Our customers' labs still test touch screens partly by hand, on phones, tablets and car displays, and no two testers swipe alike. I'd like us to offer a benchtop gantry robot that taps, swipes and pinches a screen under computer control. Plan for 50 a year. The working field is 400 x 400 mm with 100 mm of height. It must carry 10 kg of device and fixture, and have 5 kg in hand on the head, on top of its own touch tool, for instruments that labs add later. Swipes go up to 400 mm/s both ways. For pinches, the two contacts are 30 to 150 mm apart, at any angle, anywhere in the field. A touch never presses harder than 2 N, and single touches repeat within 0.2 mm. Most screens are capacitive, so they have to see each contact as a finger, and the rig mustn't upset their readings.

The bench bay is 900 mm wide and 1,100 mm deep, and everything that moves, cables included, stays inside it. Two people lift the robot in, so 55 kg at most. It runs from a 230 V socket, 400 W. Labs already own fixtures that bolt down with M4 on a 25 mm grid. If the power fails, nothing may drop onto the glass, and one stop button kills all motion.

We're a small machine builder, good at metalwork, and we buy in motors and guides. Aim for 9,000 euros to build, bought parts included. No single mould or tool may cost more than 5,000 euros, and two fitters have to square the machine up without scraping or shimming.

## Design

**What a touch asks of the machine**

The field needs 400 mm of travel in X and Y and 100 mm in Z. I estimate 8 kg for table, plates and fixtures, so Y moves 18 kg with its load. The head is about 5 kg, so X moves 10 kg. Z lifts 1.7 kg of slide and tool plus 5 kg, which weigh 66 N. Contact force stays under 2 N, so stiffness matters for position, not strength.

**Choices that shape the robot**

| Choice | Taken | Rejected, and why |
|---|---|---|
| Front-to-back motion | Table moves under a fixed bridge | A travelling bridge moves about 21 kg instead of 18, on guides over 500 mm apart that must be driven without racking. It saves depth, which the bay has |
| X and Y drive | Toothed belt, 60 mm a turn | A 10 mm lead screw needs 2,400 rpm for 400 mm/s, where a stepper has little torque left, and it costs more |
| Pinch | One finger on the rotation axis, one sliding along an arm | Two fingers moving symmetrically sweep a smaller circle, but then every single tap depends on the arm's angle |
| Holding Z | Power-off brake | A balance spring suits only one load, and the head carries 0 to 5 kg |

**A bridge that squares itself**

The columns stand 536 mm apart, 18 mm clear of the 500 mm table on each side. They are hollow, 24 x 110 mm, and the left one carries the harness. The beam is an H, 112 mm high: rails and belt in front of the web, motor and cables behind.

An open H is weak in twist. The loaded head hangs forward with about 12 N m, or 115 N on each flange. As built-in beams (I = 0.22 x 10⁶ mm⁴) the flanges give 0.006 mm, which moves a tip 326 mm below, at the bottom of its travel, by 0.04 mm. The columns are softer: at the 125 N peak of X the bridge leans about 0.09 mm (62.5 N x 492³ / 12EI, I = 0.10 x 10⁶ mm⁴). That happens while the head accelerates, so a tap waits for it to settle.

Dowels set bridge and Y bed square. In columns and bed, one hole of each pair is a slot, so hole spacing needn't match exactly and the fitters need no shims.

**Five axes**

| Axis | Needs | Has |
|---|---|---|
| Y | 18 kg x 2.5 m/s² + 10 N drag = 55 N | 60 N at 500 mm/s |
| X | 10 kg x 4 m/s² + 10 N = 50 N | 60 N at 500 mm/s |
| Z | 66 N + 6.7 kg x 2 m/s² + 5 N drag = 84 N | 88 N at 250 mm/s; brake 173 N |
| Rotation | 0.004 kg m² x 31 rad/s² = 0.12 N m | 0.25 N m |
| Spread | 0.15 kg x 5 m/s² + 2 N = 3 N | 6 N |

X, Y and Z share one NEMA 23 stepper size. Z has only 5% in hand, and a stall drops the head with the brake open. With 5 kg aboard the controller therefore keeps it to 125 mm/s and 1 m/s²: 66 N + 6.7 kg x 1 m/s² + 5 N = 78 N. That leaves at least 13% in hand, since the motor's torque doesn't fall as it slows. On X and Y, 0.6 N m at a 9.55 mm pulley radius gives 63 N; the 3M belts bear 168 N. Y runs on two 15 mm rails, X on two 12 mm rails, Z on one 15 mm rail with blocks 60 mm apart. The extra 5 kg, 103 mm ahead of the Z plate, loads each block with 49 x 103 / 60 = 84 N, little for that size. Polyurethane bumpers end each of these travels.

Rotation uses a 22 mm gearmotor and a 3:1 belt. Its hollow spindle runs in two flanged bearings, preloaded by a spacer faced to fit, since any rocking there grows at the tip 139 mm below. A 16 mm gearmotor and a screw of 6 mm lead move the second finger. Both sums leave out the motors' rotors, whose inertia counts 57² and 4.4² times after gearing; the accelerations have to be worked out again with it.

**Fingers that the screen can see**

Each finger is a ground 5 mm steel stem in two bronze bushes, with 10 mm of sprung stroke. The spring has 0.086 N/mm and is compressed 16 mm at full stroke: 1.4 N, plus 0.3 N of weight, makes 1.7 N. A ground lead on each body reaches the brass tip through bushes and stem. The second finger needs a tip only for two-finger tests, as it would otherwise touch the glass at every tap. Between them that tip is screwed into the table's front right corner.

The device sits on an insulating plate, 55 mm above the metal table. The plate is tapped M4 on the 25 mm grid. Acetal blocks with ball plungers hold the device by its edges.

**What 50 a year and 5,000 euros of tooling allow**

| Pieces | Material and process | What that asks |
|---|---|---|
| Beam, columns, strip | 6063-T6, extruded and sawn | Constant sections; beam ends and rail seats milled in one set-up |
| Bed, carriages, Z plate and slide, arm hub, housing | 6061-T6, milled | Few set-ups, bearing seats bored in one pass |
| Base shell, bottom plate, Y cover | Steel DC01, laser-cut, the covers bent | Simple bends |
| Beam and head covers | 5052-H32, laser-cut and bent | 1.5 mm sheet |
| Front panel | A356, sand-cast, then milled | 4 mm walls, 2° draft, stock on the rim |
| Fixture plate | Phenolic laminate, routed | Flat, 8 mm thick |
| Device blocks, stops and discs | Acetal, milled, turned or laser-cut | Threads with enough wall |
| Tool boxes, camera mount | PA12, sintered | No mould |
| Spindle, nuts, stems, bushes, tip | Stainless steel, bronze, brass; turned | Ground stems |

The front panel has a sloped face, rounded edges and a socket recess. Sand casting needs only a pattern and a core box; a die-casting tool would break the limit. Motors, guides, belts, chains, supplies, drivers, safety relay and camera are bought.

**Stopping, and getting cables to a turning arm**

The stop button's two contacts drive a two-channel safety relay, which cuts all five motors and lets the Z brake close. The brake also closes if the motor supply fails or a driver isn't ready, whatever the firmware does.

One energy chain lies on the beam, one stands beside the head, and a small one follows the second finger. The arm's cable passes through the spindle's 7.5 mm bore, so the controller limits rotation to one turn.

**Building it and opening it**

Electrics go onto the bottom plate first, then cross members, Y bed, end frames, panels and shell. Right column, prebuilt beam and left column follow, then Z unit, tool, chains and table. For service the front panel pulls off after two set screws. The shell lifts out with the bridge standing, once table, saddle, Y cover with its end blocks, and carriage are off. Each finger has its own screws.

**Check against the brief**

| Target | Verdict |
|---|---|
| 400 x 400 x 100 mm | Travel is just that as drawn, bumper to bumper, with nothing to spare for tolerances. Height above the fixture plate is as tight: on posts of 55 mm the raised tip stands 333 - 233 = 100 mm over it, where posts of 65 mm would leave 90 mm. The posts have to get shorter by the tolerances, and the stops move outward by them, for which the belt clamps must have room |
| 10 kg on the table, 5 kg on the head | Drives suffice by calculation, Z's with 5 kg only at the lower speed; to be tested. Y has just 5 N in hand on estimated mass and drag; if that fails, 2 m/s² asks for only 46 N. The fixture plate sags about 1 mm under 10 kg spread out (0.026 x 98 x 375² / 328,000), which the finger's stroke takes up |
| 400 mm/s | To be tested under load; drives are sized for 500. Getting up to speed takes 32 mm on Y and 20 mm on X, inside the 400 mm, so a swipe is slower at the field's edges |
| Contacts 30 to 150 mm apart | Met with the second finger's tip screwed in: 24.5 to 165.5 mm |
| Any angle, anywhere | Met, but near the sides only from one end of the pinch. The arm's chain sweeps 202 mm, so it turns freely only within 125 mm of the bridge's middle. Beyond that, 10 to 50° off straight back toward the near column is barred. For such a pinch the controller puts the axis on the other contact, which also lies in the field. The arm then points 180° the other way, 10 to 50° off straight forward, and so at least 180 - 40 = 140° from any barred direction. The controller turns it there before the head leaves the middle |
| 2 N | 1.7 N at rest within the finger's 10 mm stroke, which leaves 0.3 N for bush friction and the spring's tolerance; swipes and fast taps to be tested. Missed as "never": past that stroke the stem bottoms, and only the programmed height keeps Z from pressing harder. Each finger needs a switch that stops Z before that; Z's stopping distance has to set its trip point and the touch speed |
| 0.2 mm repeat | To be tested; finger play takes about 0.07 mm of it |
| Seen as a finger, readings undisturbed | To be tested on real screens |
| Bay 900 x 1,100 mm | Met: the arm sweeps 804 mm, table and cable loops take about 925 mm |
| 55 kg | 48 kg estimated; to be weighed |
| 230 V, 400 W | Supplies total 400 W output, so with their losses the draw would pass 400 W at full load. The axes ask for less: at rated force and speed X, Y and Z give 60 x 0.5 + 60 x 0.5 + 88 x 0.25 = 82 W. With 50 W for logic and supplies of 80% efficiency, 400 W from the socket leaves 188 W for heat in motors and drivers; the real draw is to be tested with all axes moving |
| M4 on 25 mm grid | Met: 17 x 17 tapped holes, 25 mm apart |
| No drop at power failure | The brake holds 173 N against 66 N by rating; how far the head sinks before it closes is to be tested |
| Stop button | All five motors are cut and Z is braked, but "all motion" is missed: table, head, arm and second finger have no brake and coast. The relay cuts the motor supply's 230 V side, so how far its stored charge drives table and head first has to be worked out. The loaded table has 1.4 J at 400 mm/s, which 10 N of drag stops in about 140 mm, or a bumper sooner. All four need power-off brakes; size, room and current have to be worked out |
| Squaring without shims | Dowels do it; to be proved on the first build |
| 9,000 euros, 5,000 a tool | Not costed: prices for parts, pattern, core box and extrusion dies have to be in before release. Belts, extrusions and the sand casting serve it; the missing switches, brakes and encoders add to the cost |

Three more points stay open. Steppers without encoders don't notice a lost step until the next homing, so touches can stray past 0.2 mm and a stalled Z drops. X, Y and Z need encoders, and Z's has to close the brake. The rotation switch reads alike at both ends of the turn, so within 10° of either the controller stores which end it is near. Turned by hand with the power off, the arm can still home the wrong way and overtwist its cable, so it needs an absolute encoder that also counts whole turns. The front panel's broad wall may hold a small void, so the first casting gets sectioned.

The model that follows has neither the fingers' switches, nor the brakes on table, head, arm and second finger, nor these encoders, nor travel and height to spare. Its release waits for all of them.

design.py (build123d, millimetres) builds the pieces and their assembly, and ends with product, the parts list, where each made piece names the folder of its shop programs. Its other words: bodies: what moves as one, the first standing still; joins: how the copies of a body hold; joints: a tree, each at 0 in the pose drawn; stops: copies that meet at the end of a range; loops: pins that close a linkage; couples: gears, screws, belts and cables; followers: pushed along until they touch; springs: their two ends; cables: drawn only; order: each copy with the way it comes from, and how far; show: about six seconds of the product at work; carries: the load of its use; yearly: how many are made in a year; spec: the ratings, loads, sizes and flows of such a product; drives: what moves each axis; tools: tool points with their payload. Part 1 of 5:

FILE: design.py
"""The table runs in Y; the head crosses the bridge in X and lowers its tool in Z. The tool turns an arm (R)
along which a second finger slides (spread). Both fingers are sprung and grounded; the second takes a tip for two-finger tests.

Service: the front panel pulls off after two set screws from below, and opens its switches and the control board's plugs. For drivers, relay and supplies,
table, Y cover and Y carriage come off and the shell lifts out; bridge and Y bed stay on their dowels. With the base on blocks, the Y motor drops through a hatch.
The X belt is tensioned through the left column and locked through the beam's rear cover; the Y belt through the rear panel, and locked under the Y cover.
Each finger comes off by its own screws. The spindle slides out of its bearings after the two ring nuts, which frees the R belt."""
from collections import defaultdict, namedtuple
from contextlib import contextmanager
from math import acos, atan2, ceil, cos, degrees, pi, radians, sin, tan

from build123d import *


UP, DOWN, RIGHT, LEFT, BACK, FRONT = (0, 0, 1), (0, 0, -1), (1, 0, 0), (-1, 0, 0), (0, 1, 0), (0, -1, 0)
CUT = Mode.SUBTRACT


def both(size):
    return (-size, size)


def grid(xs, ys, zs):
    """Every point with one of these x, y and z; a single number stands for itself."""
    xs, ys, zs = (v if isinstance(v, (tuple, list)) else [v] for v in (xs, ys, zs))
    return [(x, y, z) for x in xs for y in ys for z in zs]


def row(count, pitch):
    return [(k - (count - 1) / 2) * pitch for k in range(count)]


def ring(count, diameter, z, start=0):
    turns = [radians(start + 360 * k / count) for k in range(count)]
    return [(diameter / 2 * cos(t), diameter / 2 * sin(t), z) for t in turns]


def shifted(points, way, distance=1):
    return [tuple(Vector(p) + Vector(way) * distance) for p in points]


# ---------------------------------------------------------------- standard sizes
PITCH = {2: 0.4, 2.5: 0.45, 3: 0.5, 4: 0.7, 5: 0.8, 6: 1, 8: 1.25}
CLEARANCE = {2: 2.4, 2.5: 2.9, 3: 3.4, 4: 4.5, 5: 5.5, 6: 6.6, 8: 9}
COUNTERBORE = {2: 4.2, 2.5: 5, 3: 6, 4: 8, 5: 9.5, 6: 11}
CAP_HEAD = {2: 3.8, 2.5: 4.5, 3: 5.5, 4: 7, 5: 8.5, 6: 10}
BUTTON_HEAD = {3: 5.7, 4: 7.6, 5: 9.5, 6: 10.5}
PRESS, PIN_PRESS, BEARING_PRESS = 0.03, 0.02, 0.01  # interference of turned parts, of dowel pins and of bearings
KEY_WAY = 4.5  # lets a 3 mm key through to a belt's jack screw
CLINCH_HOLE = 4.2  # for M3 clinch nuts
CONE_HEAD = 2.24  # ISO 10642, times the thread's diameter
Bearing = namedtuple("Bearing", "name bore outside width land")
B683, B684, B685, B6801 = Bearing("683", 3, 7, 3, 4.3), Bearing("684", 4, 9, 4, 6), Bearing("685", 5, 11, 5, 7), Bearing("6801", 12, 21, 5, 14.9)
B6801_FLANGE_D, B6801_FLANGE, B6801_END_PLAY = 23, 1.1, 0.08  # F6801
DOWEL_D, DOWEL_L, DOWEL_IN, DOWEL_DEPTH, SLIP = 5, 14, 8, 10, 0.02  # SLIP: play of a dowel in the piece that is lifted off it
DOWEL_FLOAT = 1  # the second dowel of a pair stands in a slot that points at the first and is this much longer than wide
NEMA_SIDE, NEMA_BOLTS, NEMA_PILOT, NEMA_SHAFT, NEMA_LENGTH, NEMA_FLANGE = 56.4, 47.14, 38.1, 6.35, 56, 5  # NEMA 23
SHAFT_FLAT = 0.5
MOTOR_SOCKET = (NEMA_SIDE / 2 + 6, 0, 9 - NEMA_LENGTH)  # the mouth of a stepper's keyed socket
BRAKE_D, BRAKE_LENGTH, BRAKE_BOLTS = 56, 14.5, 50
# Polyurethane bumpers of 210 N/mm. At full speed, with payload and the motor still pushing, a pair gives 3.6 on Y and 2.8 on X, and one 2.9 on Z;
# the belt clamps then still stand 2 or more from the wheels.
BUMPER, BUMPER_STUD, BUMPER_PAIR = 10, 6, both(9)

# Profile rails EG15, MGN12 and MGN7
Guide = namedtuple("Guide", "name width height pitch screw seat block_w block_l lift gap holes_x holes_y depth")
EG15 = Guide("EG15", 15, 12.5, 60, 4, 7.2, 34, 40, 24, 4.5, 0, both(13), 6)
MGN12 = Guide("MGN12", 12, 8, 25, 3, 3.5, 27, 45, 13, 3, both(10), both(10), 3.5)
MGN7 = Guide("MGN7", 7, 4.8, 15, 2, 2.4, 17, 22.5, 8, 1.5, both(4), both(6), 2.5)

# Belt drives. In a drive's frame x runs from motor to idler, and z rises from the web that carries them.
# The 3M belts bear 168 N and are set to 40 N a run; the 3GT belt of Z bears 180 N and is set to 42 N.
Drive = namedtuple("Drive", "name pitch cord back teeth width flange bearing fork_w lift flag_y motor_x idler_x home_x")
LONG = Drive("3M", 3, 0.38, 1.25, 20, 15, 22, B685, 24, 26, -1.4, -238, 228, -200)
SHORT = Drive("3GT", 3, 0.38, 1.25, 16, 9, 18, B684, 19, 24, 20, 0, 166, 40)
BELT_Z, HUB, TOOTH_W, TOOTH_H = 5, 7, 1.8, 1.2
WEB, CHEEK, IDLER_PLAY, LEAD_IN = 6, 3, 0.2, 0.8
FORK_NOSE, FORK_BACK, FORK_EAR, TAKE_UP = 6, 12.5, 6, 5
CLAMP_TEETH, CLAMP_BRIDGE, CLAMP_JAW, CLAMP_LAND, CLAMP_PLATE, BELT_SQUEEZE, BELT_PLAY = 6, 5, 4, 4, 2, 0.15, 0.2  # teeth for each end of the belt
CLAMP_LENGTH, CLAMP_OFFSET, Z_CLAMP_X = 2 * CLAMP_TEETH * LONG.pitch, (LONG.motor_x + LONG.idler_x) / 2, 33
FLAG, FLAG_L, FLAG_Z = 1.5, 18, 9
SENSOR_HOLES, SENSOR_BASE, SENSOR_WAY = both(9), 3, 6.6
TRAVEL, Z_TRAVEL = 400, 100

# ---------------------------------------------------------------- base
BASE_W, BASE_L, BASE_H, BASE_R, SHELL = 520, 584, 108, 20, 2
BASE_Y, FOOT_H, FLOOR = 20, 17, 3
BASE_Z = FOOT_H + FLOOR
BASE = Pos(0, BASE_Y, BASE_Z)  # on the bottom plate, in the middle of the table's travel
INSIDE = BASE_W / 2 - SHELL
SHELL_SLOT = (112, 552)
BULKHEAD = 12
BULKHEAD_Y = (BASE_L - BULKHEAD) / 2
FLOOR_SCREW_X = (-200, -100, 100, 200)
FEET = grid(both(220), both(261), -FLOOR)
REAR_SHEET = 1.5
REAR_SCREW_X, REAR_SCREW_Z = (-245, 0, 245), (34, 60)

# Electrics on the bottom plate and in the rear panel
MOTOR_SUPPLY_AT, MOTOR_SUPPLY_HOLES = (175, 15, 0), grid(both(25), both(75), 0)
LOGIC_SUPPLY_AT, LOGIC_SUPPLY_HOLES = (55, 70, 0), grid(0, both(27.5), 0)
DRIVERS_AT, DRIVER_HOLES, DRIVER_FLANGE = grid(-170, (-170, -60, 50), 0), grid(both(56), 0, 0), 4
RELAY_AT, RELAY_SIZE, RELAY_HOLES = (0, -60, 0), (80, 45, 47), grid(both(45), 0, 0)
BOARD_AT, BOARD_SIZE, BOARD_HOLES, BOARD_LIFT, PCB = (120, -170, 0), (140, 90), grid(row(3, 65), both(40), 0), 10, 1.6
BOARD_HOLE_D = 3.2
PLUGS = {"z driver": (-50, 38), "y driver": (-30, 38), "motor rail": (-13, 38), "x driver": (15, 38), "supply": (31, 38), "tool": (46, 38),
         "x home": (-59, 26), "brake": (-46, 26), "z home": (-33, 26), "fan": (-21, 26), "y home": (-9, 26), "relay": (14, 26),
         "lamp": (-55, -38), "purge": (-45, -38), "selector": (-24, -38), "pendant": (13, -38), "start": (26, -38), "serial": (38, -38), "mode": (51, -38)}
EARTH_AT = (235, 135, 0)
REAR_EARTH_AT, SHELL_EARTH_AT = (172, 0, 28), (INSIDE, 268, 22)
VENTS = grid(row(9, 10), -140, 0)
HATCH_AT, HATCH, HATCH_SCREWS = (0, LONG.motor_x, -FLOOR), 72, grid(both(43), 0, 0)
INLET_AT, INLET_CUT = (205, 0, 50), (28, 48)
FAN_AT, FAN_HOLES = (-150, 0, 50), grid(both(25), both(25), 0)
TOOL_PORT_AT, CAMERA_PORT_AT, HOST_PORT_AT = (130, 0, 60), (75, 0, 32), (125, 0, 32)
DSUB = {9: 25, 15: 33.3, 25: 47}  # poles: distance between the two screws
DSUB_INSET, DSUB_HEIGHT, DSUB_PLAY = 5.7, 10.7, 0.7  # the rear shell to IEC 60807-3 is this much shorter, and so high; its play in a cut-out

# Front panel; its frame has z out of the base's front end and y up
PANEL_W, PANEL_Y, PANEL_DEPTH, PANEL_KNEE, PANEL_LEAN = 512, (-1, 106), 41, 42, 28
PANEL_R, PANEL_WALL, DRAFT = 12, 4, 2
PANEL = BASE * Location(Plane.XZ.offset(BASE_L / 2))
PANEL_SCREW_X, PANEL_SCREW_Z = both(246), (20, 76)
STUD_D, STUD_L, STUD_THREAD, STUD_NECK, STUD_GROOVE = 6, 13, 8, 4.2, (3.3, 7.3)
RECESS_AT, RECESS_SIZE, RECESS_DEPTH = (152, 21), (144, 19), 18
FRONT_PORTS = {15: 118, 9: 190}
FASCIA = Pos(0, PANEL_KNEE, PANEL_DEPTH) * Rot(-PANEL_LEAN, 0, 0) * Pos(0, 35, 0)  # the row of controls
LAMP_X, PURGE_X, SELECTOR_X, ROCKER_X, START_X, STOP_X = 47, 69, 100, 130, 161, 210
CONTROL_PLAY, CONTROL_R, PORT_R = 0.2, 1.6, 2.6
ROUND_CONTROLS = {LAMP_X: 8, PURGE_X: 16, START_X: 16, STOP_X: 22}
SQUARE_CONTROLS = {SELECTOR_X: (20, 22), ROCKER_X: (13, 19)}
SNAP_WALL, SNAP_ROOM, SNAP_R = 2, 3, 4.5  # selector and rocker snap behind a wall that is milled thin round their windows

# ---------------------------------------------------------------- Y axis and table
Y_WEB_Z = 84
Y_FRAME = BASE * Location(Plane((0, 0, Y_WEB_Z), x_dir=BACK, z_dir=UP))
BED_L, BED_W, BED_UNDER, BED_SEAT, BED_TOP, CHANNEL = BASE_L - 2 * BULKHEAD, 120, 10, 2, 4, 40
BED_SCREW_Y, BED_END_Z = 52, -4
Y_RAIL, Y_RAIL_Y, Y_BLOCK_X = 540, 36, 42
Y_CARRIAGE_L, Y_CARRIAGE_W, Y_CARRIAGE_T, Y_RIB, Y_RIB_H = 140, 156, 9, 12, 25
Y_COVER_W, Y_COVER_H, Y_COVER_LIP, COVER = 126, 24, 11, 1.5
Y_COVER_SCREW_X, Y_END_SCREW_X = both(40), both(22)
SADDLE, SADDLE_T = 220, 10
SADDLE_Z = BASE_Z + Y_WEB_Z + LONG.lift + Y_RIB_H
RIB_SCREW_X, RIB_SCREW_Y = row(3, 55), both((Y_CARRIAGE_W - Y_RIB) / 2)
TABLE, TABLE_T, GRID, TABLE_HOLES = 500, 5, 25, 19
TABLE_Z = SADDLE_Z + SADDLE_T + TABLE_T
TABLE_SCREWS = grid(both(87.5), both(87.5), 0)
GROUND_SCREWS = grid((-238, -200), -238, 0)
TIP_REST = (237.5, -212.5, 0)  # the second finger's tip is screwed in here during one-finger tests
POST_D, POST_H, POST_SQUARE = 25, 55, 375
PLATE, PLATE_T, PLATE_R, PLATE_HOLES = 420, 8, 12, 17
PLATE_AT = (-GRID / 2, -GRID / 2, 0)
POSTS = grid(both(POST_SQUARE / 2), both(POST_SQUARE / 2), 0)
FIXTURE = Pos(PLATE_AT) * Pos(0, 0, TABLE_Z + POST_H + PLATE_T)

# Holders for the device: grid hole, turn, and where the screw stands in each slot
JAW_X, JAW_W, JAW_SLOT, LEDGE_X, LEDGE, LOW_JAW, HIGH_JAW = (-15, 16), 30, 13, 28, 3, 12, 22
PLUNGER_D, PLUNGER_L, PLUNGER_Y, PLUNGER_DROP, JAW_RECESS = 6, 6, both(8), 4.5, 3
LIP_Y, LIP_PLUNGER_X, CORNER_PLUNGER_Y = JAW_W / 2 - PLUNGER_L, 22.5, (-9.5, 2.5)
RISER_D, RISER_H = 16, 15
TAB_L, TAB_W, TAB_H, TAB_SLOT, BRACKET = 36, 16, 16, 10, 2
DISC_D, DISC_THROW, BUTTON_D, BUTTON_H = 40, 12, 17, 10
LOW_JAWS = {"Corner block": ((3, 2), 0, 6.5), "Stop block": ((5, -6), 0, 6.5)}
HIGH_JAWS = [((-3, -5), 53, 0, 192, 5), ((0, -5), 38, 5.5, 92, 1), ((-1, 4), 180, -6.5, 183, 5)]
DISCS = [((2, 0), 0), ((2, -5), -90)]
BUTTONS = [(6, 1), (6, -3)]
KEY_HOLE = (-8, -1)

# ---------------------------------------------------------------- bridge and X axis
SPAN, COLUMN_T, COLUMN_W, COLUMN_Y, COLUMN_Z, COLUMN_TOP, CAP = 536, 24, 110, 164, 24, 621, 2
COLUMN_H = COLUMN_TOP - CAP - COLUMN_Z
COLUMN_INNER, COLUMN_WALL, COLUMN_WEBS = 7, 3.5, (29.5, 80.5)
FOOT_BOLT_Y, FOOT_BOLT_Z, PLUG_D = (14, 92), (13, 73), 13
SPACER_T, SPACER_Z = SPAN / 2 - INSIDE, (BASE_Z - COLUMN_Z + 0.5, 84)
PAD_T, PAD_Y, PAD_TOP, NOTCH_PLAY = SHELL + 0.5, (4, COLUMN_W - 4), 79, 1  # the spacer's pad reaches through a notch in the shell
FOOT_DOWEL_Z, FOOT_DOWEL_L = sum(FOOT_BOLT_Z) / 2, 24
CABLE_WAY, LOW_WAY, HIGH_WAY_Y = 20, (55, 43), 64
CAP_SCREWS = grid(COLUMN_T / 2 + 1, COLUMN_WEBS, 0)
CROSS_Y = [COLUMN_Y + y - BASE_Y for y in FOOT_BOLT_Y]
CROSS_BOLT_Z = [COLUMN_Z + z - BASE_Z for z in FOOT_BOLT_Z]
BEAM_Y, BEAM_Z, BEAM_H, BEAM_FLANGE, BEAM_FRONT, BEAM_REAR = 206, 559, 112, 7, 39, -32
X_FRAME = Location(Plane((0, BEAM_Y, BEAM_Z), x_dir=LEFT, z_dir=FRONT))
PORT_Y, PORT_Z = both(52), (31, -5)
DOWEL_Y, DOWEL_Z = both(31), 4
X_RAIL, X_RAIL_Y, X_BLOCK_X, X_RIB = 505, 29, 23, (20, 37)
X_RIB_H, X_SHOULDER = LONG.lift - MGN12.lift, 1.5
X_SEATS = (-X_RIB[1], X_RAIL_Y + MGN12.width / 2)  # milled from, and up to the master rail's shoulder
LOCK_WAY = 6  # lets a driver through to the X idler's lock screws
STRIP_W, STRIP_T, STRIP_Z, STRIP_SCREW_Y = 84, 2.5, 37.5, both(24)
X_END, X_END_SCREW_Y = 12, both(13)
BEAM_COVER_Z, BEAM_COVER_TOP, BEAM_COVER_UNDER = -67.5, 36, -18
BEAM_COVER_SCREW_X, BEAM_COVER_SCREW_Z = row(3, 194), -25
X_CARRIAGE, X_CARRIAGE_T, X_ARM_W, X_ARM_Y, X_FACE, X_FLANGE = 92, 8, 72, 43, 50, 7

# ---------------------------------------------------------------- head and Z axis
HEAD_X, Z_MOTOR_Z, Z_PLATE_T = -19, 725, 8
HEAD_W, HEAD_H, HEAD_TOP, HEAD_DEPTH, HOOD_H, PILLAR, COVER_R = 78, 256, 759, 81, 136, 75, 2
HEAD_Y = BEAM_Y - X_FACE
HEAD = Pos(HEAD_X, HEAD_Y, HEAD_TOP)  # top of the seam between cover and hood
Z_FRAME = Location(Plane((HEAD_X, HEAD_Y - Z_PLATE_T, Z_MOTOR_Z), x_dir=DOWN, z_dir=FRONT))
Z_PLATE_X, Z_PLATE_W = (-31, 222), HEAD_W - 2 * COVER
Z_BELT_Y, Z_RAIL, Z_RAIL_AT, Z_BLOCK_X = 8.5, 216, (103, -19.5, 0), (23, 83)
Z_FLAG_AT, Z_FLAG_FOOT, Z_FLAG_SCREWS = (SHORT.home_x, Z_BELT_Y + SHORT.flag_y, 0), 11, grid(both(4.5), -7, 0)
Z_STOP, Z_STOP_H, Z_STOP_SCREW_Y, Z_BUMPER_Z, Z_JACK_H = 8, 23.5, both(8), 18, 15
Z_STOP_X = (Z_BLOCK_X[0] - EG15.block_l / 2 - BUMPER - Z_STOP / 2, Z_BLOCK_X[1] + EG15.block_l / 2 + Z_TRAVEL + BUMPER + Z_STOP / 2)
HEAD_BOLTS = [(-31, 49), (31, 49), (0, -49), (31, -49)]  # right of the head's middle, above the beam's
PILLARS = [(-20, -29), (92, -29), (92, 29)]
Z_COVER_SCREW_X = (60, 195)
SLIDE_X, SLIDE_W, SLIDE_T = (3, 257), 72, 8

# ---------------------------------------------------------------- tool; its frame lies on the R axis, under the bracket
TOOL_Y, TOOL_Z, ARM_TURN = 15, 463, -11
TOOL = Pos(HEAD_X, TOOL_Y, TOOL_Z)
ARM = TOOL * Rot(0, 0, ARM_TURN)
ANGLE, ANGLE_T, ANGLE_X, ANGLE_Y, ANGLE_STEP = 50, 5, (-49, 90), 30, (19, 42)
SPARE_SLOT, SPARE_HOLES = (69, 24), {(82, 23): 6.6, (50, 9): 2.4, (72, 8): 2.4, (39.5, 23): 2.4, (-27, 33): 3.4}
TIE_SCREW = (8, ANGLE_Y, 33)  # the home switch's lead is tied to it
TOE_W, TOE_Y, TOE_Z = 56, (39, HEAD_Y - Z_PLATE_T - EG15.lift - SLIDE_T - TOOL_Y), (ANGLE_T, 37)
TOE_SCREW_X, TOE_SCREW_Z = both(21), (13, 29)
TOOL_SCREWS, TOOL_DOWELS = grid(both(21), (46, 72), 0), grid(both(21), 59, 0)
HOUSING_X, HOUSING_FRONT, HOUSING_Z = (-46, 17), -15, (3, 15)
BEARINGS_Z = (HOUSING_Z[0] - B6801_FLANGE, HOUSING_Z[1] + B6801_FLANGE)  # over both bearings, whose flanges lie on the housing
INNER_RINGS_Z = (BEARINGS_Z[0] + B6801_END_PLAY / 2, BEARINGS_Z[1] - B6801_END_PLAY / 2)  # the ring nut draws them together until the balls bear
HOUSING_SCREWS = grid((-36, -14, 8), ANGLE_Y, 9)
HOUSING_SPARE = (-11, HOUSING_FRONT, 12.5)
R_MOTOR_AT, R_MOTOR_D, R_MOTOR_PILOT, R_MOTOR_BOLTS, R_SHAFT = (-32.4, 0, 7), 22, 10, 17, 4
R_MOTOR_SCREWS, R_TAKE_UP = ring(3, R_MOTOR_BOLTS, 0, 90), 1.5
R_BELT = namedtuple("Belt", "pitch cord back")(2, 0.25, 0.65)  # 2M
R_PINION, R_WHEEL, R_BELT_W, R_WHEEL_Z = 16, 48, 6, -8  # teeth
PINION_HUB, PINION_HUB_Z = 9.5, (7.5, 11.5)
PINION_SCREW = (PINION_HUB / 2, 0, sum(PINION_HUB_Z) / 2)
SPINDLE_BORE, SPINDLE_FLANGE, SPINDLE_NECK, SPINDLE_SPIGOT, SPINDLE_BOLTS = 7.5, 26, 14, 10, 20.5
SPINDLE_PLAY, SPINDLE_FLAT = 0.01, 5.2  # in its bearings; from the axis to the flat that keys the vane
NUT_D, NUT_H, NUT_FLATS, VANE_T, VANE_REACH = 17, 4, 15, 1, 17
VANE_Z = INNER_RINGS_Z[1] + NUT_H
SPINDLE_THREAD_Z = INNER_RINGS_Z[1] - 1  # the thread runs out inside the upper ring
SPINDLE_FLAT_Z, SPINDLE_TOP = VANE_Z - 0.5, VANE_Z + VANE_T + NUT_H
R_SENSOR_AT, SWITCH_T, SWITCH_REACH = (-13, 15, HOUSING_Z[1]), 4.5, 11
HUB_L, HUB_BACK, HUB_Z, HUB_CHEEK = 26, 15.5, (-35, -11), 8
HUB_WAY, HUB_WAY_DEPTH = 6, 7.5  # for the cable from the spindle
ARM_X, ARM_Y, ARM_Z = (-185, HUB_L / 2), (-20, -17), (-49, -20)
ARM_SCREWS = grid(both(8), ARM_Y[0], -31.5)
S_RAIL, S_RAIL_AT, S_RAIL_SCREWS = 163, (-95, ARM_Y[1], -43.5), (0, 3, 5, 7, 10)
SCREW_Y, SCREW_Z, SCREW_D, SCREW_LEAD, S_MOTOR_BOLTS = -3, -26, 5, 6, both(6.5)
S_MOTOR_L = 20
TAIL, TAIL_BACK = 8, 3
JOURNAL_PLAY, JOURNAL_END_ROOM, JOURNAL_LEAD_IN = 0.02, 0.5, 0.5  # the lead screw slips into the tail's bearing, and its shoulder stands clear of it
TAIL_SCREWS = grid(ARM_X[0] + TAIL / 2, TAIL_BACK, (-35, -43))
SPREAD, RIDER_L = 74, 23
S_NUT_D, S_NUT_L, S_NUT_X, S_NUT_FLOAT, S_NUT_PIN, S_NUT_PIN_L = 10, 6, 6.5, 0.4, 2.5, 12
S_FLAG_X, S_FLAG_Z, S_FLAG_T, S_FLAG_SCREW_X = (-11.5, 9), (-32, -24), 2, (-8.5, -4.2)
FINGER_W, FINGER_Y, FINGER_H, FINGER_BORE, GUIDE_ROD_Y = 12, (-5.5, 13), 46, 7, 9
BUSH_L, BUSH_FLANGE, BUSH_BORE, FINGER_GROUND = 10, 8.5, 5.02, (0, FINGER_Y[1], -14)
FINGER_SCREWS = grid(both(3.7), FINGER_Y[1], -4.5)
STEM_D, STEM_OUT, STEM_SPIGOT, LINK_T = 5, 20, 4.6, 3
STROKE, COLLAR, STEM_POCKET, STEM_PLAY = 10, 2, 4, 0.015  # the ground stem holds the tip within 0.04 of its place
SPRING_D, SPRING_WIRE, SPRING_FITTED, SPRING_FREE = 6.4, 0.4, FINGER_H - 2 * BUSH_L - COLLAR, 30  # with the finger's weight 0.8 to 1.7 N
TIP_D, TIP_BODY, TIP_FACE, TIP_L, TIP_STUD = 11, 19, 6, 29, 6
BOX_WALL = 2
HEAD_BOX = ((33, 87), (35, 56), (18, 105))  # with its lid it passes the Z cover by 2.5
HEAD_BOX_SCREWS = [(69, ANGLE_Y, 39), (78, ANGLE_Y, 10.5), (41, ANGLE_Y, 10.5)]
HEAD_LID_SCREWS = grid((43, 83), HEAD_BOX[1][1], (22, 101))
SERVO_BOARD, SERVO_HOLES, SERVO_HOLE_D = (44, 20), grid(both(18.5), 0, 0), 2.7
SERVO_PLUGS = {"motor": (-9.5, 7), "line out": (2, 7), "home": (11.3, 7), "line in": (-10, -6.4), "ground": (7.8, -6.4)}
HEAD_BOARD_AT, ARM_BOARD_AT = (56, 42, 68), (-22.5, -33, -38)
HEAD_PORT_AT, HEAD_GLAND_AT, GLAND_L = (HEAD_BOX[0][1], 47, 60), (HEAD_BOX[0][0], 45, 66), 16
ARM_BOX = ((-48, 3), (-40, ARM_Y[0]), (-51, ARM_Z[1]))
ARM_BOX_SCREWS = grid((-44, -18), ARM_Y[0], -24)
CAMERA_AT, CAMERA_W, CAMERA_H, LENS_L = (31, -8, 11), 17, 22, 17
CAMERA_MOUNT_SCREWS, CAMERA_HOLES, USB_Z = grid(27, ANGLE_Y, (29, 38)), grid(CAMERA_W / 2, both(4), 4), 16

# ---------------------------------------------------------------- energy chains
Link = namedtuple("Link", "name pitch height width wall pin pin_l")
LARGE, SMALL = Link("Chain", 34, 31, 38, 2, 8, 1.5), Link("Small chain", 12, 8, 9, 1, 2.4, 1)
LINK_BEND, LINK_PLAY = 56, 3
LUG_X, LUG_Y, LUG_Z, LUG_T, CHAIN_END, CHAIN_WAY, SMALL_LUG_X = 14, both(11.5), 15.9, 3, 26, 16, 8
# A chain starts at its frame's origin along x and curls toward z. Its far pivot lies `gap` higher and `end` along x.
# The first `still` links never leave their bed.
Chain = namedtuple("Chain", "link frame count gap end still")
CHAIN_BRACKET, CHAIN_BED, CHAIN_BED_L = 3, 5, 380
CHAIN_BED_SCREWS = [*grid(-LUG_X, LUG_Y, 0), (CHAIN_BED_L - 15, 0, 0)]
X_CHAIN_AT, X_CHAIN_GAP, X_CHAIN_END = (-241, 255.5, BEAM_Z + BEAM_H / 2 + COVER + CHAIN_BED + LUG_Z), 77, 238
Z_CHAIN_AT, Z_CHAIN_GAP, Z_CHAIN_END = (42, 176, 650), 78, -102
S_CHAIN_AT, S_CHAIN_GAP, S_CHAIN_END = (-16, -27, ARM_Z[1] + SMALL.width / 2 + 0.3), 30, 72
CHAINS = {
    "x": Chain(LARGE, Pos(X_CHAIN_AT), 20, X_CHAIN_GAP, X_CHAIN_END, 8),
    "z": Chain(LARGE, Location(Plane(Z_CHAIN_AT, x_dir=UP, z_dir=FRONT)), 13, Z_CHAIN_GAP, Z_CHAIN_END, 1),
    "spread": Chain(SMALL, ARM * Location(Plane(S_CHAIN_AT, x_dir=LEFT, z_dir=BACK)), 18, S_CHAIN_GAP, S_CHAIN_END, 7),
}
SHELF_AT = tuple(Vector(X_CHAIN_AT) + (X_CHAIN_END - LUG_X, 0, X_CHAIN_GAP - LUG_Z) - HEAD.position)
SHELF_SCREWS = grid([SHELF_AT[0] + x for x in both(8)], PILLAR + COVER, SHELF_AT[2] - 18)
WING_AT = tuple(Vector(Z_CHAIN_AT) + (0, LUG_Z, -LUG_X) - HEAD.position)
WING_SCREWS = grid(HEAD_W / 2, WING_AT[1] + 13, (WING_AT[2] - 5, WING_AT[2] + 17))
STAY_AT = tuple(Vector(Z_CHAIN_AT) + (0, LUG_Z - Z_CHAIN_GAP, Z_CHAIN_END - LUG_X) - TOOL.position)
STAY_SCREWS = grid((50, 80), 72, 0)
# Cable ways into the beam's cover, and into and out of the hood
BEAM_WAY_AT = (13 - X_CHAIN_AT[0], BEAM_H / 2 + COVER, BEAM_Y - X_CHAIN_AT[1])
HOOD_WAYS = {"Rear": (Plane((-23, PILLAR + COVER, SHELF_AT[2] + LUG_Z - 5), x_dir=LEFT, z_dir=BACK), (16, 34)),
             "Side": (Plane((HEAD_W / 2, 62, WING_AT[2] + 9), x_dir=BACK, z_dir=RIGHT), (12, 24))}
WAY_R, TRIM = 5, 0.6


# ================================================================ features
def at(point, way=UP):
    return Location(Plane(point, z_dir=way))


def block(x, y, z, r=0, along=Axis.Z, mode=Mode.ADD):
    """A box; each size is (from, to), or a width about the middle. r rounds the edges along one axis."""
    spans = [sorted(v) if isinstance(v, tuple) else both(v / 2) for v in (x, y, z)]
    with BuildPart(mode=Mode.PRIVATE) as box:
        with Locations(tuple(low for low, _ in spans)):
            Box(*(high - low for low, high in spans), align=Align.MIN)
        if r:
            fillet(box.edges().filter_by(along), r)
    add(box.part, mode=mode)


def outline(corners, plane=Plane.XY):
    """A sketch through corners (u, v) or (u, v, radius)."""
    points = [c[:2] for c in corners]
    if sum(a[0] * b[1] - a[1] * b[0] for a, b in zip(points, points[1:] + points[:1])) < 0:
        points.reverse()
    with BuildSketch(plane, mode=Mode.PRIVATE) as sketch:
        Polygon(*points, align=None)
        for u, v, radius in (c for c in corners if len(c) == 3):
            fillet(sketch.vertices().sort_by_distance((u, v, 0))[0], radius)
    return sketch.sketch


def prism(corners, axis, span, mode=Mode.ADD):
    """An outline drawn out along x (corners in y, z), y (x, z) or z (x, y)."""
    plane, way = {"x": (Plane.YZ, RIGHT), "y": (Plane.XZ, BACK), "z": (Plane.XY, UP)}[axis]
    start = plane.offset(span[0] * plane.z_dir.dot(Vector(way)))
    extrude(outline(corners, start), span[1] - span[0], dir=way, mode=mode)


def turned(corners, mode=Mode.ADD):
    """An outline in (radius, z), revolved about z."""
    revolve(outline(corners, Plane.XZ), Axis.Z, mode=mode)


def folded(path, thickness, radius):
    """Corners of a sheet with square bends, whose outside follows the path and always turns the same way."""
    points = [Vector(p) for p in path]
    runs = [(b - a).normalized() for a, b in zip(points, points[1:])]
    inward = [runs[1], *(b - a for a, b in zip(runs, runs[1:])), -runs[-2]]
    inner = [tuple(p + n * thickness)[:2] for p, n in zip(points, inward)]
    outside = [path[0], *((*p, radius + thickness) for p in path[1:-1]), path[-1]]
    return [*outside, inner[-1], *((*p, radius) for p in inner[-2:0:-1]), inner[0]]


def boss(points, way, d, height, mode=Mode.ADD):
    with Locations(*(at(p, way) for p in points)):
        Cylinder(d / 2, height, align=(Align.CENTER, Align.CENTER, Align.MIN), mode=mode)


def rod(d, low, high, mode=Mode.ADD):
    boss([(0, 0, low)], UP, d, high - low, mode)


def hexagon(flats, low, high, mode=Mode.ADD):
    prism([p[:2] for p in ring(6, flats / cos(pi / 6), 0)], "z", (low, high), mode)


def drill(points, way, d, depth):
    """Holes into a face that looks along `way`."""
    boss(points, -Vector(way), d, depth, CUT)


def countersink(points, way, d, hole):
    with Locations(*(at(p, way) for p in points)):
        Cone(hole / 2, d / 2, (d - hole) / 2, align=(Align.CENTER, Align.CENTER, Align.MAX), mode=CUT)


def tap(points, way, m, depth, blind=True):
    drill(points, way, m, depth)
    if blind:
        drill(points, way, m - PITCH[m], depth + 3 * PITCH[m])


def clear(points, way, m, depth, sunk=0, cone=False):
    """Clearance holes for screws of size m: plain, counterbored `sunk` deep, or countersunk."""
    drill(points, way, CLEARANCE[m], depth)
    if sunk:
        drill(points, way, COUNTERBORE[m], sunk)
    if cone:
        countersink(points, way, CONE_HEAD * m, CLEARANCE[m])


def dowel_seat(points, way):
    """Blind holes that are reamed tight for dowels, and end in the drill's point."""
    drill(points, way, DOWEL_D - PIN_PRESS, DOWEL_DEPTH)
    with Locations(*(at(p, -Vector(way)) for p in shifted(points, way, -DOWEL_DEPTH))):
        Cone((DOWEL_D - PIN_PRESS) / 2, 0, 0.3 * DOWEL_D, align=(Align.CENTER, Align.CENTER, Align.MIN), mode=CUT)


def slots(points, length, width, depth, turn=0, plane=Plane.XY):
    """Round-ended slots, `length` between centres, down from the points."""
    with BuildSketch(plane.offset(points[0][2]), mode=Mode.PRIVATE) as sketch:
        with Locations(*(p[:2] for p in points)):
            SlotCenterToCenter(length, width, rotation=turn)
    extrude(sketch.sketch, -depth, mode=CUT)


# ---------------------------------------------------------------- patterns that several pieces share
def rail_holes(guide, length, centres, used=None):
    xs = row(int((length - 10) / guide.pitch) + 1, guide.pitch)
    return [(cx + x, cy, cz) for cx, cy, cz in centres for k, x in enumerate(xs) if used is None or k in used]


def block_holes(guide, centres, z):
    return [(cx + x, cy + y, z) for cx, cy, _ in centres for x, y, _ in grid(guide.holes_x, guide.holes_y, 0)]


def tip_radius(belt, teeth=None):
    return (teeth or belt.teeth) * belt.pitch / (2 * pi) - belt.cord


def belt_middle(drive):
    return BELT_Z + drive.width / 2


def fork_end(drive):
    return drive.flange / 2 + 1.5 + FORK_BACK


def fork_screws(drive, x=0, z=0):
    return grid(x + fork_end(drive) - FORK_BACK / 2, both(drive.fork_w / 2 - 3), z)


def motor_screws(x, z):
    return grid([x + dx for dx in both(NEMA_BOLTS / 2)], both(NEMA_BOLTS / 2), z)


def sensor_screws(drive, z=0):
    return grid([drive.home_x + x for x in SENSOR_HOLES], drive.flag_y, z)


def clamp_screws(drive, x, z):
    return grid((x - 7, x + 7), tip_radius(drive) - CLAMP_JAW - 2.5, z)


def clamp_face(drive):
    """Where the clamp plate lies on the clamp's lands."""
    return tip_radius(drive) + drive.back - BELT_SQUEEZE


def clamp_span(drive, beyond=0):
    """From and to, in z: the clamp's channel for the belt, and so much beyond it."""
    return BELT_Z - BELT_PLAY - beyond, BELT_Z + drive.width + BELT_PLAY + beyond


def clamp_grooves(drive):
    return row(2 * CLAMP_TEETH, drive.pitch)


def plate_screws(drive, out=0):
    return grid(both(12), clamp_face(drive) + out, clamp_span(drive, CLAMP_LAND / 2))


def port_screws(poles, z=0):
    return grid(both(DSUB[poles] / 2), 0, z)


def way_outline(size, grow, span, mode=Mode.ADD):
    block(size[0] + 2 * grow, size[1] + 2 * grow, span, WAY_R + grow, mode=mode)


def port_shell(poles):
    return DSUB[poles] - DSUB_INSET, DSUB_HEIGHT


def port_cut(poles):
    return tuple(size + DSUB_PLAY for size in port_shell(poles))


Y_RAILS, Y_BLOCKS = grid(0, both(Y_RAIL_Y), BED_SEAT), grid(both(Y_BLOCK_X), both(Y_RAIL_Y), BED_SEAT)
X_RAILS, X_BLOCKS = grid(0, both(X_RAIL_Y), X_RIB_H), grid(both(X_BLOCK_X), both(X_RAIL_Y), X_RIB_H)
Z_BLOCKS, Z_STOPS = grid(Z_BLOCK_X, Z_RAIL_AT[1], 0), grid(Z_STOP_X, Z_RAIL_AT[1], 0)
Z_JACK_AT = (SHORT.idler_x + fork_end(SHORT) + TAKE_UP + Z_STOP / 2, Z_BELT_Y, 0)
Z_JACK_SCREWS = grid(0, both(SHORT.fork_w / 2 - 3), 0)
Z_PLATE_BOLTS = [(Z_MOTOR_Z - BEAM_Z - above, right, 0) for right, above in HEAD_BOLTS]
BED_SCREWS, BED_DOWELS = grid(CROSS_Y, both(BED_SCREW_Y), BED_TOP), grid(CROSS_Y[0], both(Y_RAIL_Y), -BED_UNDER)
BED_DOWEL_SLOT = (*BED_DOWELS[1][:2], BED_SEAT)
FOOT_DOWELS, BEAM_DOWELS = grid(0, FOOT_BOLT_Y, FOOT_DOWEL_Z), grid(0, BEAM_Y - COLUMN_Y - DOWEL_Z, [BEAM_Z - COLUMN_Z + y for y in DOWEL_Y])  # in a column
COLUMN_SLOTS = {FOOT_DOWELS[1]: BACK, BEAM_DOWELS[1]: UP}
HOOD_SCREWS = [(y, PILLAR + COVER, Z_MOTOR_Z - HEAD_TOP - x) for x, y in PILLARS]
RIDER_SCREWS = grid(MGN7.holes_x, FINGER_Y[0], [S_RAIL_AT[2] + z for z in MGN7.holes_y])
RIDER_LUG = (S_CHAIN_AT[0] - S_CHAIN_END + SMALL_LUG_X + SPREAD, S_CHAIN_AT[1] + S_CHAIN_GAP, ARM_Z[1])
S_MOTOR_SCREWS = grid(-HUB_L / 2, [SCREW_Y + y for y in S_MOTOR_BOLTS], SCREW_Z)
S_NUT_LOCK = (S_NUT_X, FINGER_Y[1], SCREW_Z)
S_NUT_POCKET = (tuple(S_NUT_X + x for x in both((S_NUT_L + SLIP) / 2)), (ARM_Y[1], SCREW_Y + S_NUT_D / 2 + 2.5), (SCREW_Z - S_NUT_D / 2 - S_NUT_FLOAT, ARM_Z[1]))
S_SENSOR_AT = (-7, HUB_BACK, sum(S_FLAG_Z) / 2)
S_FLAG_SCREWS = grid(S_FLAG_SCREW_X, FINGER_Y[1], S_SENSOR_AT[2])
Y_BUMPER_Z, X_BUMPER_Z = 7, 31


def drive_seat(drive, under, face, side=0, slotted=False):
    """What a bed needs for its drive: holes or slots for the idler fork, holes for the home sensor, and the NEMA 23 face."""
    if slotted:
        slots(fork_screws(drive, drive.idler_x), TAKE_UP, CLEARANCE[3], under)
    else:
        tap(shifted(fork_screws(drive, drive.idler_x), BACK, side), UP, 3, under, blind=False)
    tap(shifted(sensor_screws(drive), BACK, side), UP, 3, under, blind=False)
    drill([(drive.home_x, drive.flag_y + side, 0)], UP, SENSOR_WAY, under)
    tap(shifted(motor_screws(drive.motor_x, -face), BACK, side), DOWN, 4, 8.5)
    drill([(drive.motor_x, side, -face)], DOWN, NEMA_PILOT + 0.1, face if drive is LONG else 2)
    drill([(drive.motor_x, side, -face)], DOWN, drive.flange + 2, face)


# ================================================================ base
def make_bottom_plate():
    with BuildPart() as plate:
        block(BASE_W - 1, BASE_L, (-FLOOR, 0), 3)
        clear(grid(FLOOR_SCREW_X, [*both(BULKHEAD_Y), *CROSS_Y], 0), UP, 5, FLOOR)
        clear(FEET, DOWN, 8, FLOOR)
        clear([*shifted(MOTOR_SUPPLY_HOLES, MOTOR_SUPPLY_AT), EARTH_AT], UP, 4, FLOOR)
        clear(shifted(LOGIC_SUPPLY_HOLES, LOGIC_SUPPLY_AT), UP, 3, FLOOR)
        for centre in DRIVERS_AT:
            tap(shifted(DRIVER_HOLES, centre), UP, 4, FLOOR)
        tap(shifted(RELAY_HOLES, RELAY_AT), UP, 4, FLOOR)
        tap(shifted(BOARD_HOLES, BOARD_AT), UP, 3, FLOOR)
        slots(VENTS, 70, 4, FLOOR, 90)  # the fan's air inlet
        clear(grid(PANEL_SCREW_X, -BULKHEAD_Y, 0), UP, 4, FLOOR)  # for the front panel's set screws
        with Locations(HATCH_AT):
            block(HATCH, HATCH, (0, FLOOR), 4, mode=CUT)
            tap(HATCH_SCREWS, DOWN, 3, FLOOR)
    return plate.part


def make_motor_hatch():
    """Under the Y motor"""
    with BuildPart() as hatch:
        block(HATCH + 26, HATCH + 10, (-COVER, 0), 4)
        clear(HATCH_SCREWS, UP, 3, COVER)
    return hatch.part


def base_section(inset):
    x, z, r = BASE_W / 2 - inset, BASE_H - inset, BASE_R - inset + 0.5
    return [(-x, 0), (x, 0), (x, z, r), (-x, z, r)]


def make_bulkhead():
    """Closes each end of the base; its outer face looks to -y."""
    face, top = -BULKHEAD / 2, BASE_H - SHELL
    with BuildPart() as bulkhead:
        prism(base_section(SHELL), "y", both(BULKHEAD / 2))
        for side in both(1):
            block((44 * side, 234 * side), BULKHEAD, (10, 92), 10, Axis.Y, CUT)
        tap(grid(FLOOR_SCREW_X, 0, 0), DOWN, 5, 10)
        tap(grid(Y_END_SCREW_X, 0, top), UP, 4, 10)
        clear(grid(both(Y_RAIL_Y), face, Y_WEB_Z + BED_END_Z), FRONT, 5, BULKHEAD, sunk=5.5)
        clear([(0, face, Y_WEB_Z + belt_middle(LONG))], FRONT, 4, BULKHEAD, sunk=5)
        drill(grid(PANEL_SCREW_X, face, PANEL_SCREW_Z), FRONT, STUD_D + 0.3, BULKHEAD)
        tap(grid(PANEL_SCREW_X, 0, 0), DOWN, 4, PANEL_SCREW_Z[0], blind=False)
        tap(grid(REAR_SCREW_X, face, REAR_SCREW_Z), FRONT, 4, BULKHEAD)
    return bulkhead.part


def make_cross_member():
    """Ties the two columns together under the bed; its dowels set bridge and bed square to each other."""
    top, seat = 88, Y_WEB_Z - BED_UNDER
    with BuildPart() as member:
        block(2 * INSIDE, BULKHEAD, (0, top))
        block(BED_W + 20, BULKHEAD, (seat, top + 20), 9, Axis.Y, CUT)
        block(80, BULKHEAD, (10, seat - 14), 10, Axis.Y, CUT)
        for side in both(1):
            block((80 * side, 230 * side), BULKHEAD, (10, 70), 10, Axis.Y, CUT)
            tap(grid(INSIDE * side, 0, CROSS_BOLT_Z), (side, 0, 0), 6, 15)
            dowel_seat([(INSIDE * side, 0, COLUMN_Z + FOOT_DOWEL_Z - BASE_Z)], (side, 0, 0))
        dowel_seat(grid(both(Y_RAIL_Y), 0, seat), UP)
        tap(grid(FLOOR_SCREW_X, 0, 0), DOWN, 5, 10)
        tap(grid(both(BED_SCREW_Y), 0, seat), UP, 5, 13)
    return member.part

def make_base_shell():
    """A cover only: it is notched round the column spacers, and lifts off with the bridge standing."""
    x, y = BASE_W / 2, COLUMN_Y - BASE_Y
    with BuildPart() as shell:
        prism(folded([(-x, 0), (-x, BASE_H), (x, BASE_H), (x, 0)], SHELL, BASE_R - SHELL), "y", both(BASE_L / 2))
        block(*SHELL_SLOT, (BASE_H - SHELL, BASE_H), 4, mode=CUT)
        clear(grid(Y_END_SCREW_X, both(BULKHEAD_Y), BASE_H), UP, 4, SHELL)
        block(BASE_W, (y + PAD_Y[0] - NOTCH_PLAY, y + PAD_Y[1] + NOTCH_PLAY), both(COLUMN_Z - BASE_Z + PAD_TOP + NOTCH_PLAY), 2, Axis.X, CUT)
        clear([SHELL_EARTH_AT], LEFT, 4, SHELL)
    return shell.part


def panel_body(inset, back):
    """The front panel's skin, or the room `inset` behind it, drafted from z = back."""
    slope, lean = tan(radians(DRAFT)), radians(PANEL_LEAN)
    low, high, x, front = PANEL_Y[0] + inset, PANEL_Y[1] - inset, PANEL_W / 2 - inset, PANEL_DEPTH - inset
    knee = PANEL_KNEE - inset * tan(lean / 2)
    brow = (front - (high - knee) * tan(lean)) / (1 - slope * tan(lean))
    side = [(low + back * slope, back), (low + front * slope, front), (knee, front), (high - brow * slope, brow), (high - back * slope, back)]
    plan = [(-x + back * slope, back), (x - back * slope, back), (x - front * slope, front), (-x + front * slope, front)]
    with BuildPart(mode=Mode.PRIVATE) as body:
        prism(side, "x", both(PANEL_W))
        prism(plan, "y", both(PANEL_W), Mode.INTERSECT)
        fillet([e for e in body.edges() if e.center().Z > back + 0.1], PANEL_R - inset)
    return body.part


def recess_body(grow):
    floor = PANEL_DEPTH - RECESS_DEPTH - grow
    with BuildPart(mode=Mode.PRIVATE) as body:
        with BuildSketch(Plane.XY.offset(floor)):
            with Locations(RECESS_AT):
                RectangleRounded(RECESS_SIZE[0] + 2 * grow, RECESS_SIZE[1] + 2 * grow, 3 + grow)
        extrude(amount=RECESS_DEPTH + 1, taper=-DRAFT)
        fillet(body.edges().group_by(Axis.Z)[0], 2 + grow)
    return body.part


def panel_room(back):
    """The hollow behind the front panel, which a core forms."""
    with BuildPart(mode=Mode.PRIVATE) as room:
        add(panel_body(PANEL_WALL, back))
        add(recess_body(PANEL_WALL), mode=CUT)
        with BuildSketch(Plane.XY.offset(back)):  # screw lugs on the end walls
            with Locations(*((x + (5 if x > 0 else -5), y) for x, y, _ in grid(PANEL_SCREW_X, PANEL_SCREW_Z, 0))):
                SlotCenterToCenter(10, 9)
        extrude(amount=PANEL_DEPTH - back, taper=-DRAFT, mode=CUT)
    return room.part


def make_front_panel():
    floor = PANEL_DEPTH - RECESS_DEPTH
    with BuildPart() as panel:
        add(panel_body(0, 0))
        add([panel_room(0), recess_body(0)], mode=CUT)
        with BuildSketch(Plane(FASCIA)):
            for x, d in ROUND_CONTROLS.items():
                with Locations((x, 0)):
                    Circle((d + CONTROL_PLAY) / 2)
            for x, (width, height) in SQUARE_CONTROLS.items():
                with Locations((x, 0)):
                    RectangleRounded(width + CONTROL_PLAY, height + CONTROL_PLAY, CONTROL_R)
        extrude(amount=-PANEL_WALL - 0.5, mode=CUT)
        for x, (width, height) in SQUARE_CONTROLS.items():
            with Locations(FASCIA * Pos(x, 0, 0)):
                block(width + 2 * SNAP_ROOM, height + 2 * SNAP_ROOM, (-PANEL_WALL - 0.5, -SNAP_WALL), SNAP_R, mode=CUT)
        for poles, x in FRONT_PORTS.items():
            with Locations((x, RECESS_AT[1], floor)):
                block(*port_cut(poles), (-PANEL_WALL, 0), PORT_R, mode=CUT)
                tap(port_screws(poles), UP, 3, PANEL_WALL)
        tap(grid(PANEL_SCREW_X, PANEL_SCREW_Z, 0), DOWN, 4, 10)
    return panel.part


def make_panel_stud():
    """Four locate the front panel. A set screw on the groove's slope draws each lower one in"""
    r, neck, (near, far) = STUD_D / 2, STUD_NECK / 2, STUD_GROOVE
    with BuildPart() as stud:
        turned([(0, -STUD_THREAD), (1.5, -STUD_THREAD), (2, 0.5 - STUD_THREAD), (2, -1.5), (1.55, -1.5), (1.55, 0), (r, 0), (r, near), (neck, near),
                (neck, far), (r, far + r - neck), (r, STUD_L - 0.8), (r - 0.8, STUD_L), (0, STUD_L)])  # M4, with a relief
        drill([(0, r, STUD_L - 2.8)], BACK, 2.2, STUD_D)  # for a tommy bar
    return stud.part


def make_rear_panel():
    thick = (0, REAR_SHEET)
    with BuildPart() as panel:
        prism(base_section(0.5), "y", thick)
        clear([*grid(REAR_SCREW_X, 0, REAR_SCREW_Z), REAR_EARTH_AT], FRONT, 4, REAR_SHEET)
        drill([(0, 0, Y_WEB_Z + belt_middle(LONG))], FRONT, KEY_WAY, REAR_SHEET)
        with Locations(INLET_AT):  # IEC 60320 C14 inlet module
            block(INLET_CUT[0] + 0.2, thick, INLET_CUT[1] + 0.2, 1, Axis.Y, CUT)
        for poles, centre in ((25, TOOL_PORT_AT), (9, CAMERA_PORT_AT), (9, HOST_PORT_AT)):  # D-sub cut-outs
            with Locations(centre):
                block(port_cut(poles)[0], thick, port_cut(poles)[1], PORT_R, Axis.Y, CUT)
                clear(port_screws(poles), FRONT, 3, REAR_SHEET)
        clear([(FAN_AT[0] + x, 0, FAN_AT[2] + y) for x, y, _ in FAN_HOLES], FRONT, 4, REAR_SHEET)
        slots(grid([FAN_AT[0] + x for x in row(6, 7)], FAN_AT[2], 0), 44, 4.5, REAR_SHEET, 90, Plane.XZ)
    return panel.part


def make_board(size, holes, d):
    with BuildPart() as board:
        block(*size, (0, PCB))
        drill(holes, DOWN, d, PCB)
    return board.part


def make_control_board():
    return make_board(BOARD_SIZE, BOARD_HOLES, BOARD_HOLE_D)


def make_servo_board():
    return make_board(SERVO_BOARD, SERVO_HOLES, SERVO_HOLE_D)


# ================================================================ belt drives
def make_idler_fork(drive=LONG, tapped=False):
    """A jack screw pulls it back to tension the belt, and two screws in its ears lock it."""
    height, end = 2 * belt_middle(drive), fork_end(drive)
    cheek = [(-FORK_NOSE, CHEEK - LEAD_IN), (LEAD_IN - FORK_NOSE, CHEEK), (end - FORK_BACK, CHEEK)]
    with BuildPart() as fork:
        block((-FORK_NOSE, end), drive.fork_w, (0, height))
        prism(cheek + [(x, height - z) for x, z in reversed(cheek)], "y", both(drive.fork_w), CUT)
        for side in both(1):
            block((-FORK_NOSE, end), (side * (drive.fork_w / 2 - FORK_EAR), side * drive.fork_w), (FORK_EAR, height), mode=CUT)
        rod(drive.bearing.bore - PIN_PRESS, 0, height, CUT)
        countersink([(0, 0, 0)], DOWN, drive.bearing.bore + 0.6, drive.bearing.bore - PIN_PRESS)
        tap([(end, 0, height / 2)], RIGHT, 4, FORK_BACK)
        if tapped:
            tap(fork_screws(drive), DOWN, 3, FORK_EAR)
        else:
            slots(fork_screws(drive, 0, FORK_EAR), TAKE_UP, CLEARANCE[3], FORK_EAR)
    return fork.part


def make_x_idler_fork():
    """Locked from behind, through slots in the beam's web."""
    return make_idler_fork(tapped=True)


def make_z_idler_fork():
    return make_idler_fork(SHORT)


def make_belt_clamp(drive=LONG):
    """Each end of the belt lies with six teeth in the grooved channel, and the plate squeezes it there.
    On X and Y a fin inside the belt's loop breaks the home sensor's beam."""
    run, face, roof = tip_radius(drive), clamp_face(drive), drive.lift - CLAMP_BRIDGE
    inner = run - tip_radius(LONG) + LONG.flag_y - FLAG / 2
    half = [(CLAMP_LENGTH / 2, face), (CLAMP_LENGTH / 2, run - 2.5), (FLAG_L / 2, inner)]  # tapered, to clear the wheels' flanges
    with BuildPart() as clamp:
        prism(half + [(-x, y) for x, y in reversed(half)], "z", (clamp_span(drive, CLAMP_LAND)[0], drive.lift))
        block(CLAMP_LENGTH, (inner + FLAG, run - CLAMP_JAW), (0, roof), mode=CUT)
        block(CLAMP_LENGTH, (inner, inner + FLAG), (0, FLAG_Z if drive is LONG else roof), mode=CUT)
        block(CLAMP_LENGTH, (run, face), clamp_span(drive), mode=CUT)
        slots(grid(belt_middle(drive), clamp_grooves(drive), face), drive.width, TOOTH_W, face - run + TOOTH_H, 0, Plane.ZX)
        tap(plate_screws(drive), BACK, 2, 5.5)
        tap(clamp_screws(drive, 0, drive.lift), UP, 3, CLAMP_BRIDGE)
    return clamp.part


def make_z_belt_clamp():
    return make_belt_clamp(SHORT)


def make_clamp_plate(drive=LONG):
    with BuildPart() as plate:
        block(CLAMP_LENGTH, (clamp_face(drive), clamp_face(drive) + CLAMP_PLATE), clamp_span(drive, CLAMP_LAND), 1, Axis.Y)
        clear(plate_screws(drive), FRONT, 2, CLAMP_PLATE)
    return plate.part


def make_z_clamp_plate():
    return make_clamp_plate(SHORT)


def make_z_home_flag():
    """Hangs under the Z slide"""
    with BuildPart() as flag:
        prism(folded([(-Z_FLAG_FOOT, 0), (FLAG / 2, 0), (FLAG / 2, FLAG_Z - SHORT.lift)], FLAG, FLAG), "x", both(FLAG_L / 2))
        clear(Z_FLAG_SCREWS, UP, 3, FLAG)
    return flag.part


# ================================================================ Y axis and table
def make_y_bed():
    with BuildPart() as bed:
        block(BED_L, BED_W, (-BED_UNDER, BED_TOP))
        block(BED_L, (-Y_RAIL_Y - EG15.width / 2, Y_RAIL_Y + EG15.width / 2 + 0.5), (BED_SEAT, BED_TOP), mode=CUT)  # one shoulder sets the master rail
        block(BED_L, CHANNEL, (0, BED_SEAT), mode=CUT)
        block((-BED_L / 2, LONG.home_x + 20), NEMA_SIDE + 4, (-BED_UNDER, -WEB), mode=CUT)
        block((LONG.home_x, LONG.idler_x - 20), NEMA_SIDE + 4, (-BED_UNDER, -WEB), 9, mode=CUT)
        drive_seat(LONG, BED_UNDER, WEB)
        tap(rail_holes(EG15, Y_RAIL, Y_RAILS), UP, 4, BED_UNDER + BED_SEAT)
        clear(BED_SCREWS, UP, 5, BED_UNDER + BED_TOP, sunk=5.5)
        drill(BED_DOWELS[:1], DOWN, DOWEL_D + SLIP, BED_UNDER + BED_SEAT)
        slots([BED_DOWEL_SLOT], DOWEL_FLOAT, DOWEL_D + SLIP, BED_UNDER + BED_SEAT, 90)
        for end in both(1):
            tap(grid(end * BED_L / 2, both(Y_RAIL_Y), BED_END_Z), (end, 0, 0), 5, 11)
    return bed.part


def make_y_carriage():
    """Passes under the Y cover; its two ribs rise on either side of it."""
    with BuildPart() as carriage:
        block(Y_CARRIAGE_L, Y_CARRIAGE_W, (0, Y_RIB_H), 3)
        block(Y_CARRIAGE_L, Y_CARRIAGE_W - 2 * Y_RIB, (Y_CARRIAGE_T, Y_RIB_H), mode=CUT)
        clear(block_holes(EG15, Y_BLOCKS, Y_CARRIAGE_T), UP, 4, Y_CARRIAGE_T, sunk=4)
        clear(clamp_screws(LONG, CLAMP_OFFSET, Y_CARRIAGE_T), UP, 3, Y_CARRIAGE_T, sunk=4)
        tap(grid(RIB_SCREW_X, RIB_SCREW_Y, Y_RIB_H), UP, 5, 13)
    return carriage.part


def make_y_end_block():
    """Carries one end of the Y cover, and two bumpers on its +y face."""
    top = Y_COVER_H - COVER
    with BuildPart() as end:
        x = Y_COVER_W / 2 - COVER - 0.2
        prism([(-x, 0), (x, 0), (x, top, 2), (-x, top, 2)], "y", both(BULKHEAD / 2))
        clear(grid(Y_END_SCREW_X, 0, top), UP, 4, top, sunk=7.5)
        tap(grid(Y_COVER_SCREW_X, 0, top), UP, 3, 8)
        tap(grid(BUMPER_PAIR, BULKHEAD / 2, Y_BUMPER_Z), BACK, 4, BUMPER_STUD + 1.2)
    return end.part


def make_y_cover():
    x = Y_COVER_W / 2
    with BuildPart() as cover:
        prism(folded([(-x, -Y_COVER_LIP), (-x, 0), (x, 0), (x, -Y_COVER_LIP)], COVER, COVER), "y", both(BASE_L / 2))
        clear(grid(Y_COVER_SCREW_X, both(BULKHEAD_Y), 0), UP, 3, COVER)
    return cover.part


def make_saddle():
    with BuildPart() as saddle:
        block(SADDLE, SADDLE, (0, SADDLE_T), 8)
        block(110, 150, (0, SADDLE_T), 12, mode=CUT)
        clear(grid(RIB_SCREW_Y, RIB_SCREW_X, SADDLE_T), UP, 5, SADDLE_T, sunk=5.5)
        tap(TABLE_SCREWS, DOWN, 5, SADDLE_T)
    return saddle.part


def make_table():
    posts = shifted(POSTS, PLATE_AT)
    holes = [p[:2] for p in grid(row(TABLE_HOLES, GRID), row(TABLE_HOLES, GRID), 0) if p not in posts]
    with BuildPart() as table:
        with BuildSketch():
            RectangleRounded(TABLE, TABLE, 5)
            with Locations(*holes):
                Circle(CLEARANCE[4] / 2, mode=CUT)
        extrude(amount=-TABLE_T)
        tap(GROUND_SCREWS, UP, 4, TABLE_T, blind=False)
        tap([TIP_REST], UP, 3, TABLE_T, blind=False)
        clear(posts, UP, 6, TABLE_T)
        clear(TABLE_SCREWS, UP, 5, TABLE_T, cone=True)
    return table.part


def make_post():
    with BuildPart() as post:
        rod(POST_D, 0, POST_H)
        chamfer(post.edges().filter_by(GeomType.CIRCLE), 0.5)
        tap([(0, 0, POST_H)], UP, 6, 14)
        tap([(0, 0, 0)], DOWN, 6, 14)
    return post.part


def make_fixture_plate():
    """Keeps the device away from the metal table."""
    with BuildPart() as plate:
        with BuildSketch():
            RectangleRounded(PLATE, PLATE, PLATE_R)
            with GridLocations(GRID, GRID, PLATE_HOLES, PLATE_HOLES):
                Circle(4 / 2, mode=CUT)  # M4
        extrude(amount=-PLATE_T)
        clear(POSTS, UP, 6, PLATE_T)
    return plate.part


def plunger_seats(height, lip):
    """The way that they press, and where they sit: a row for a bare phone, and in a high block another for a thick device."""
    rows = sorted({LOW_JAW - PLUNGER_DROP, height - PLUNGER_DROP})
    if lip:
        return {RIGHT: grid(JAW_X[1], CORNER_PLUNGER_Y, rows), FRONT: grid(LIP_PLUNGER_X, LIP_Y, rows)}
    return {RIGHT: grid(JAW_X[1], PLUNGER_Y, rows)}
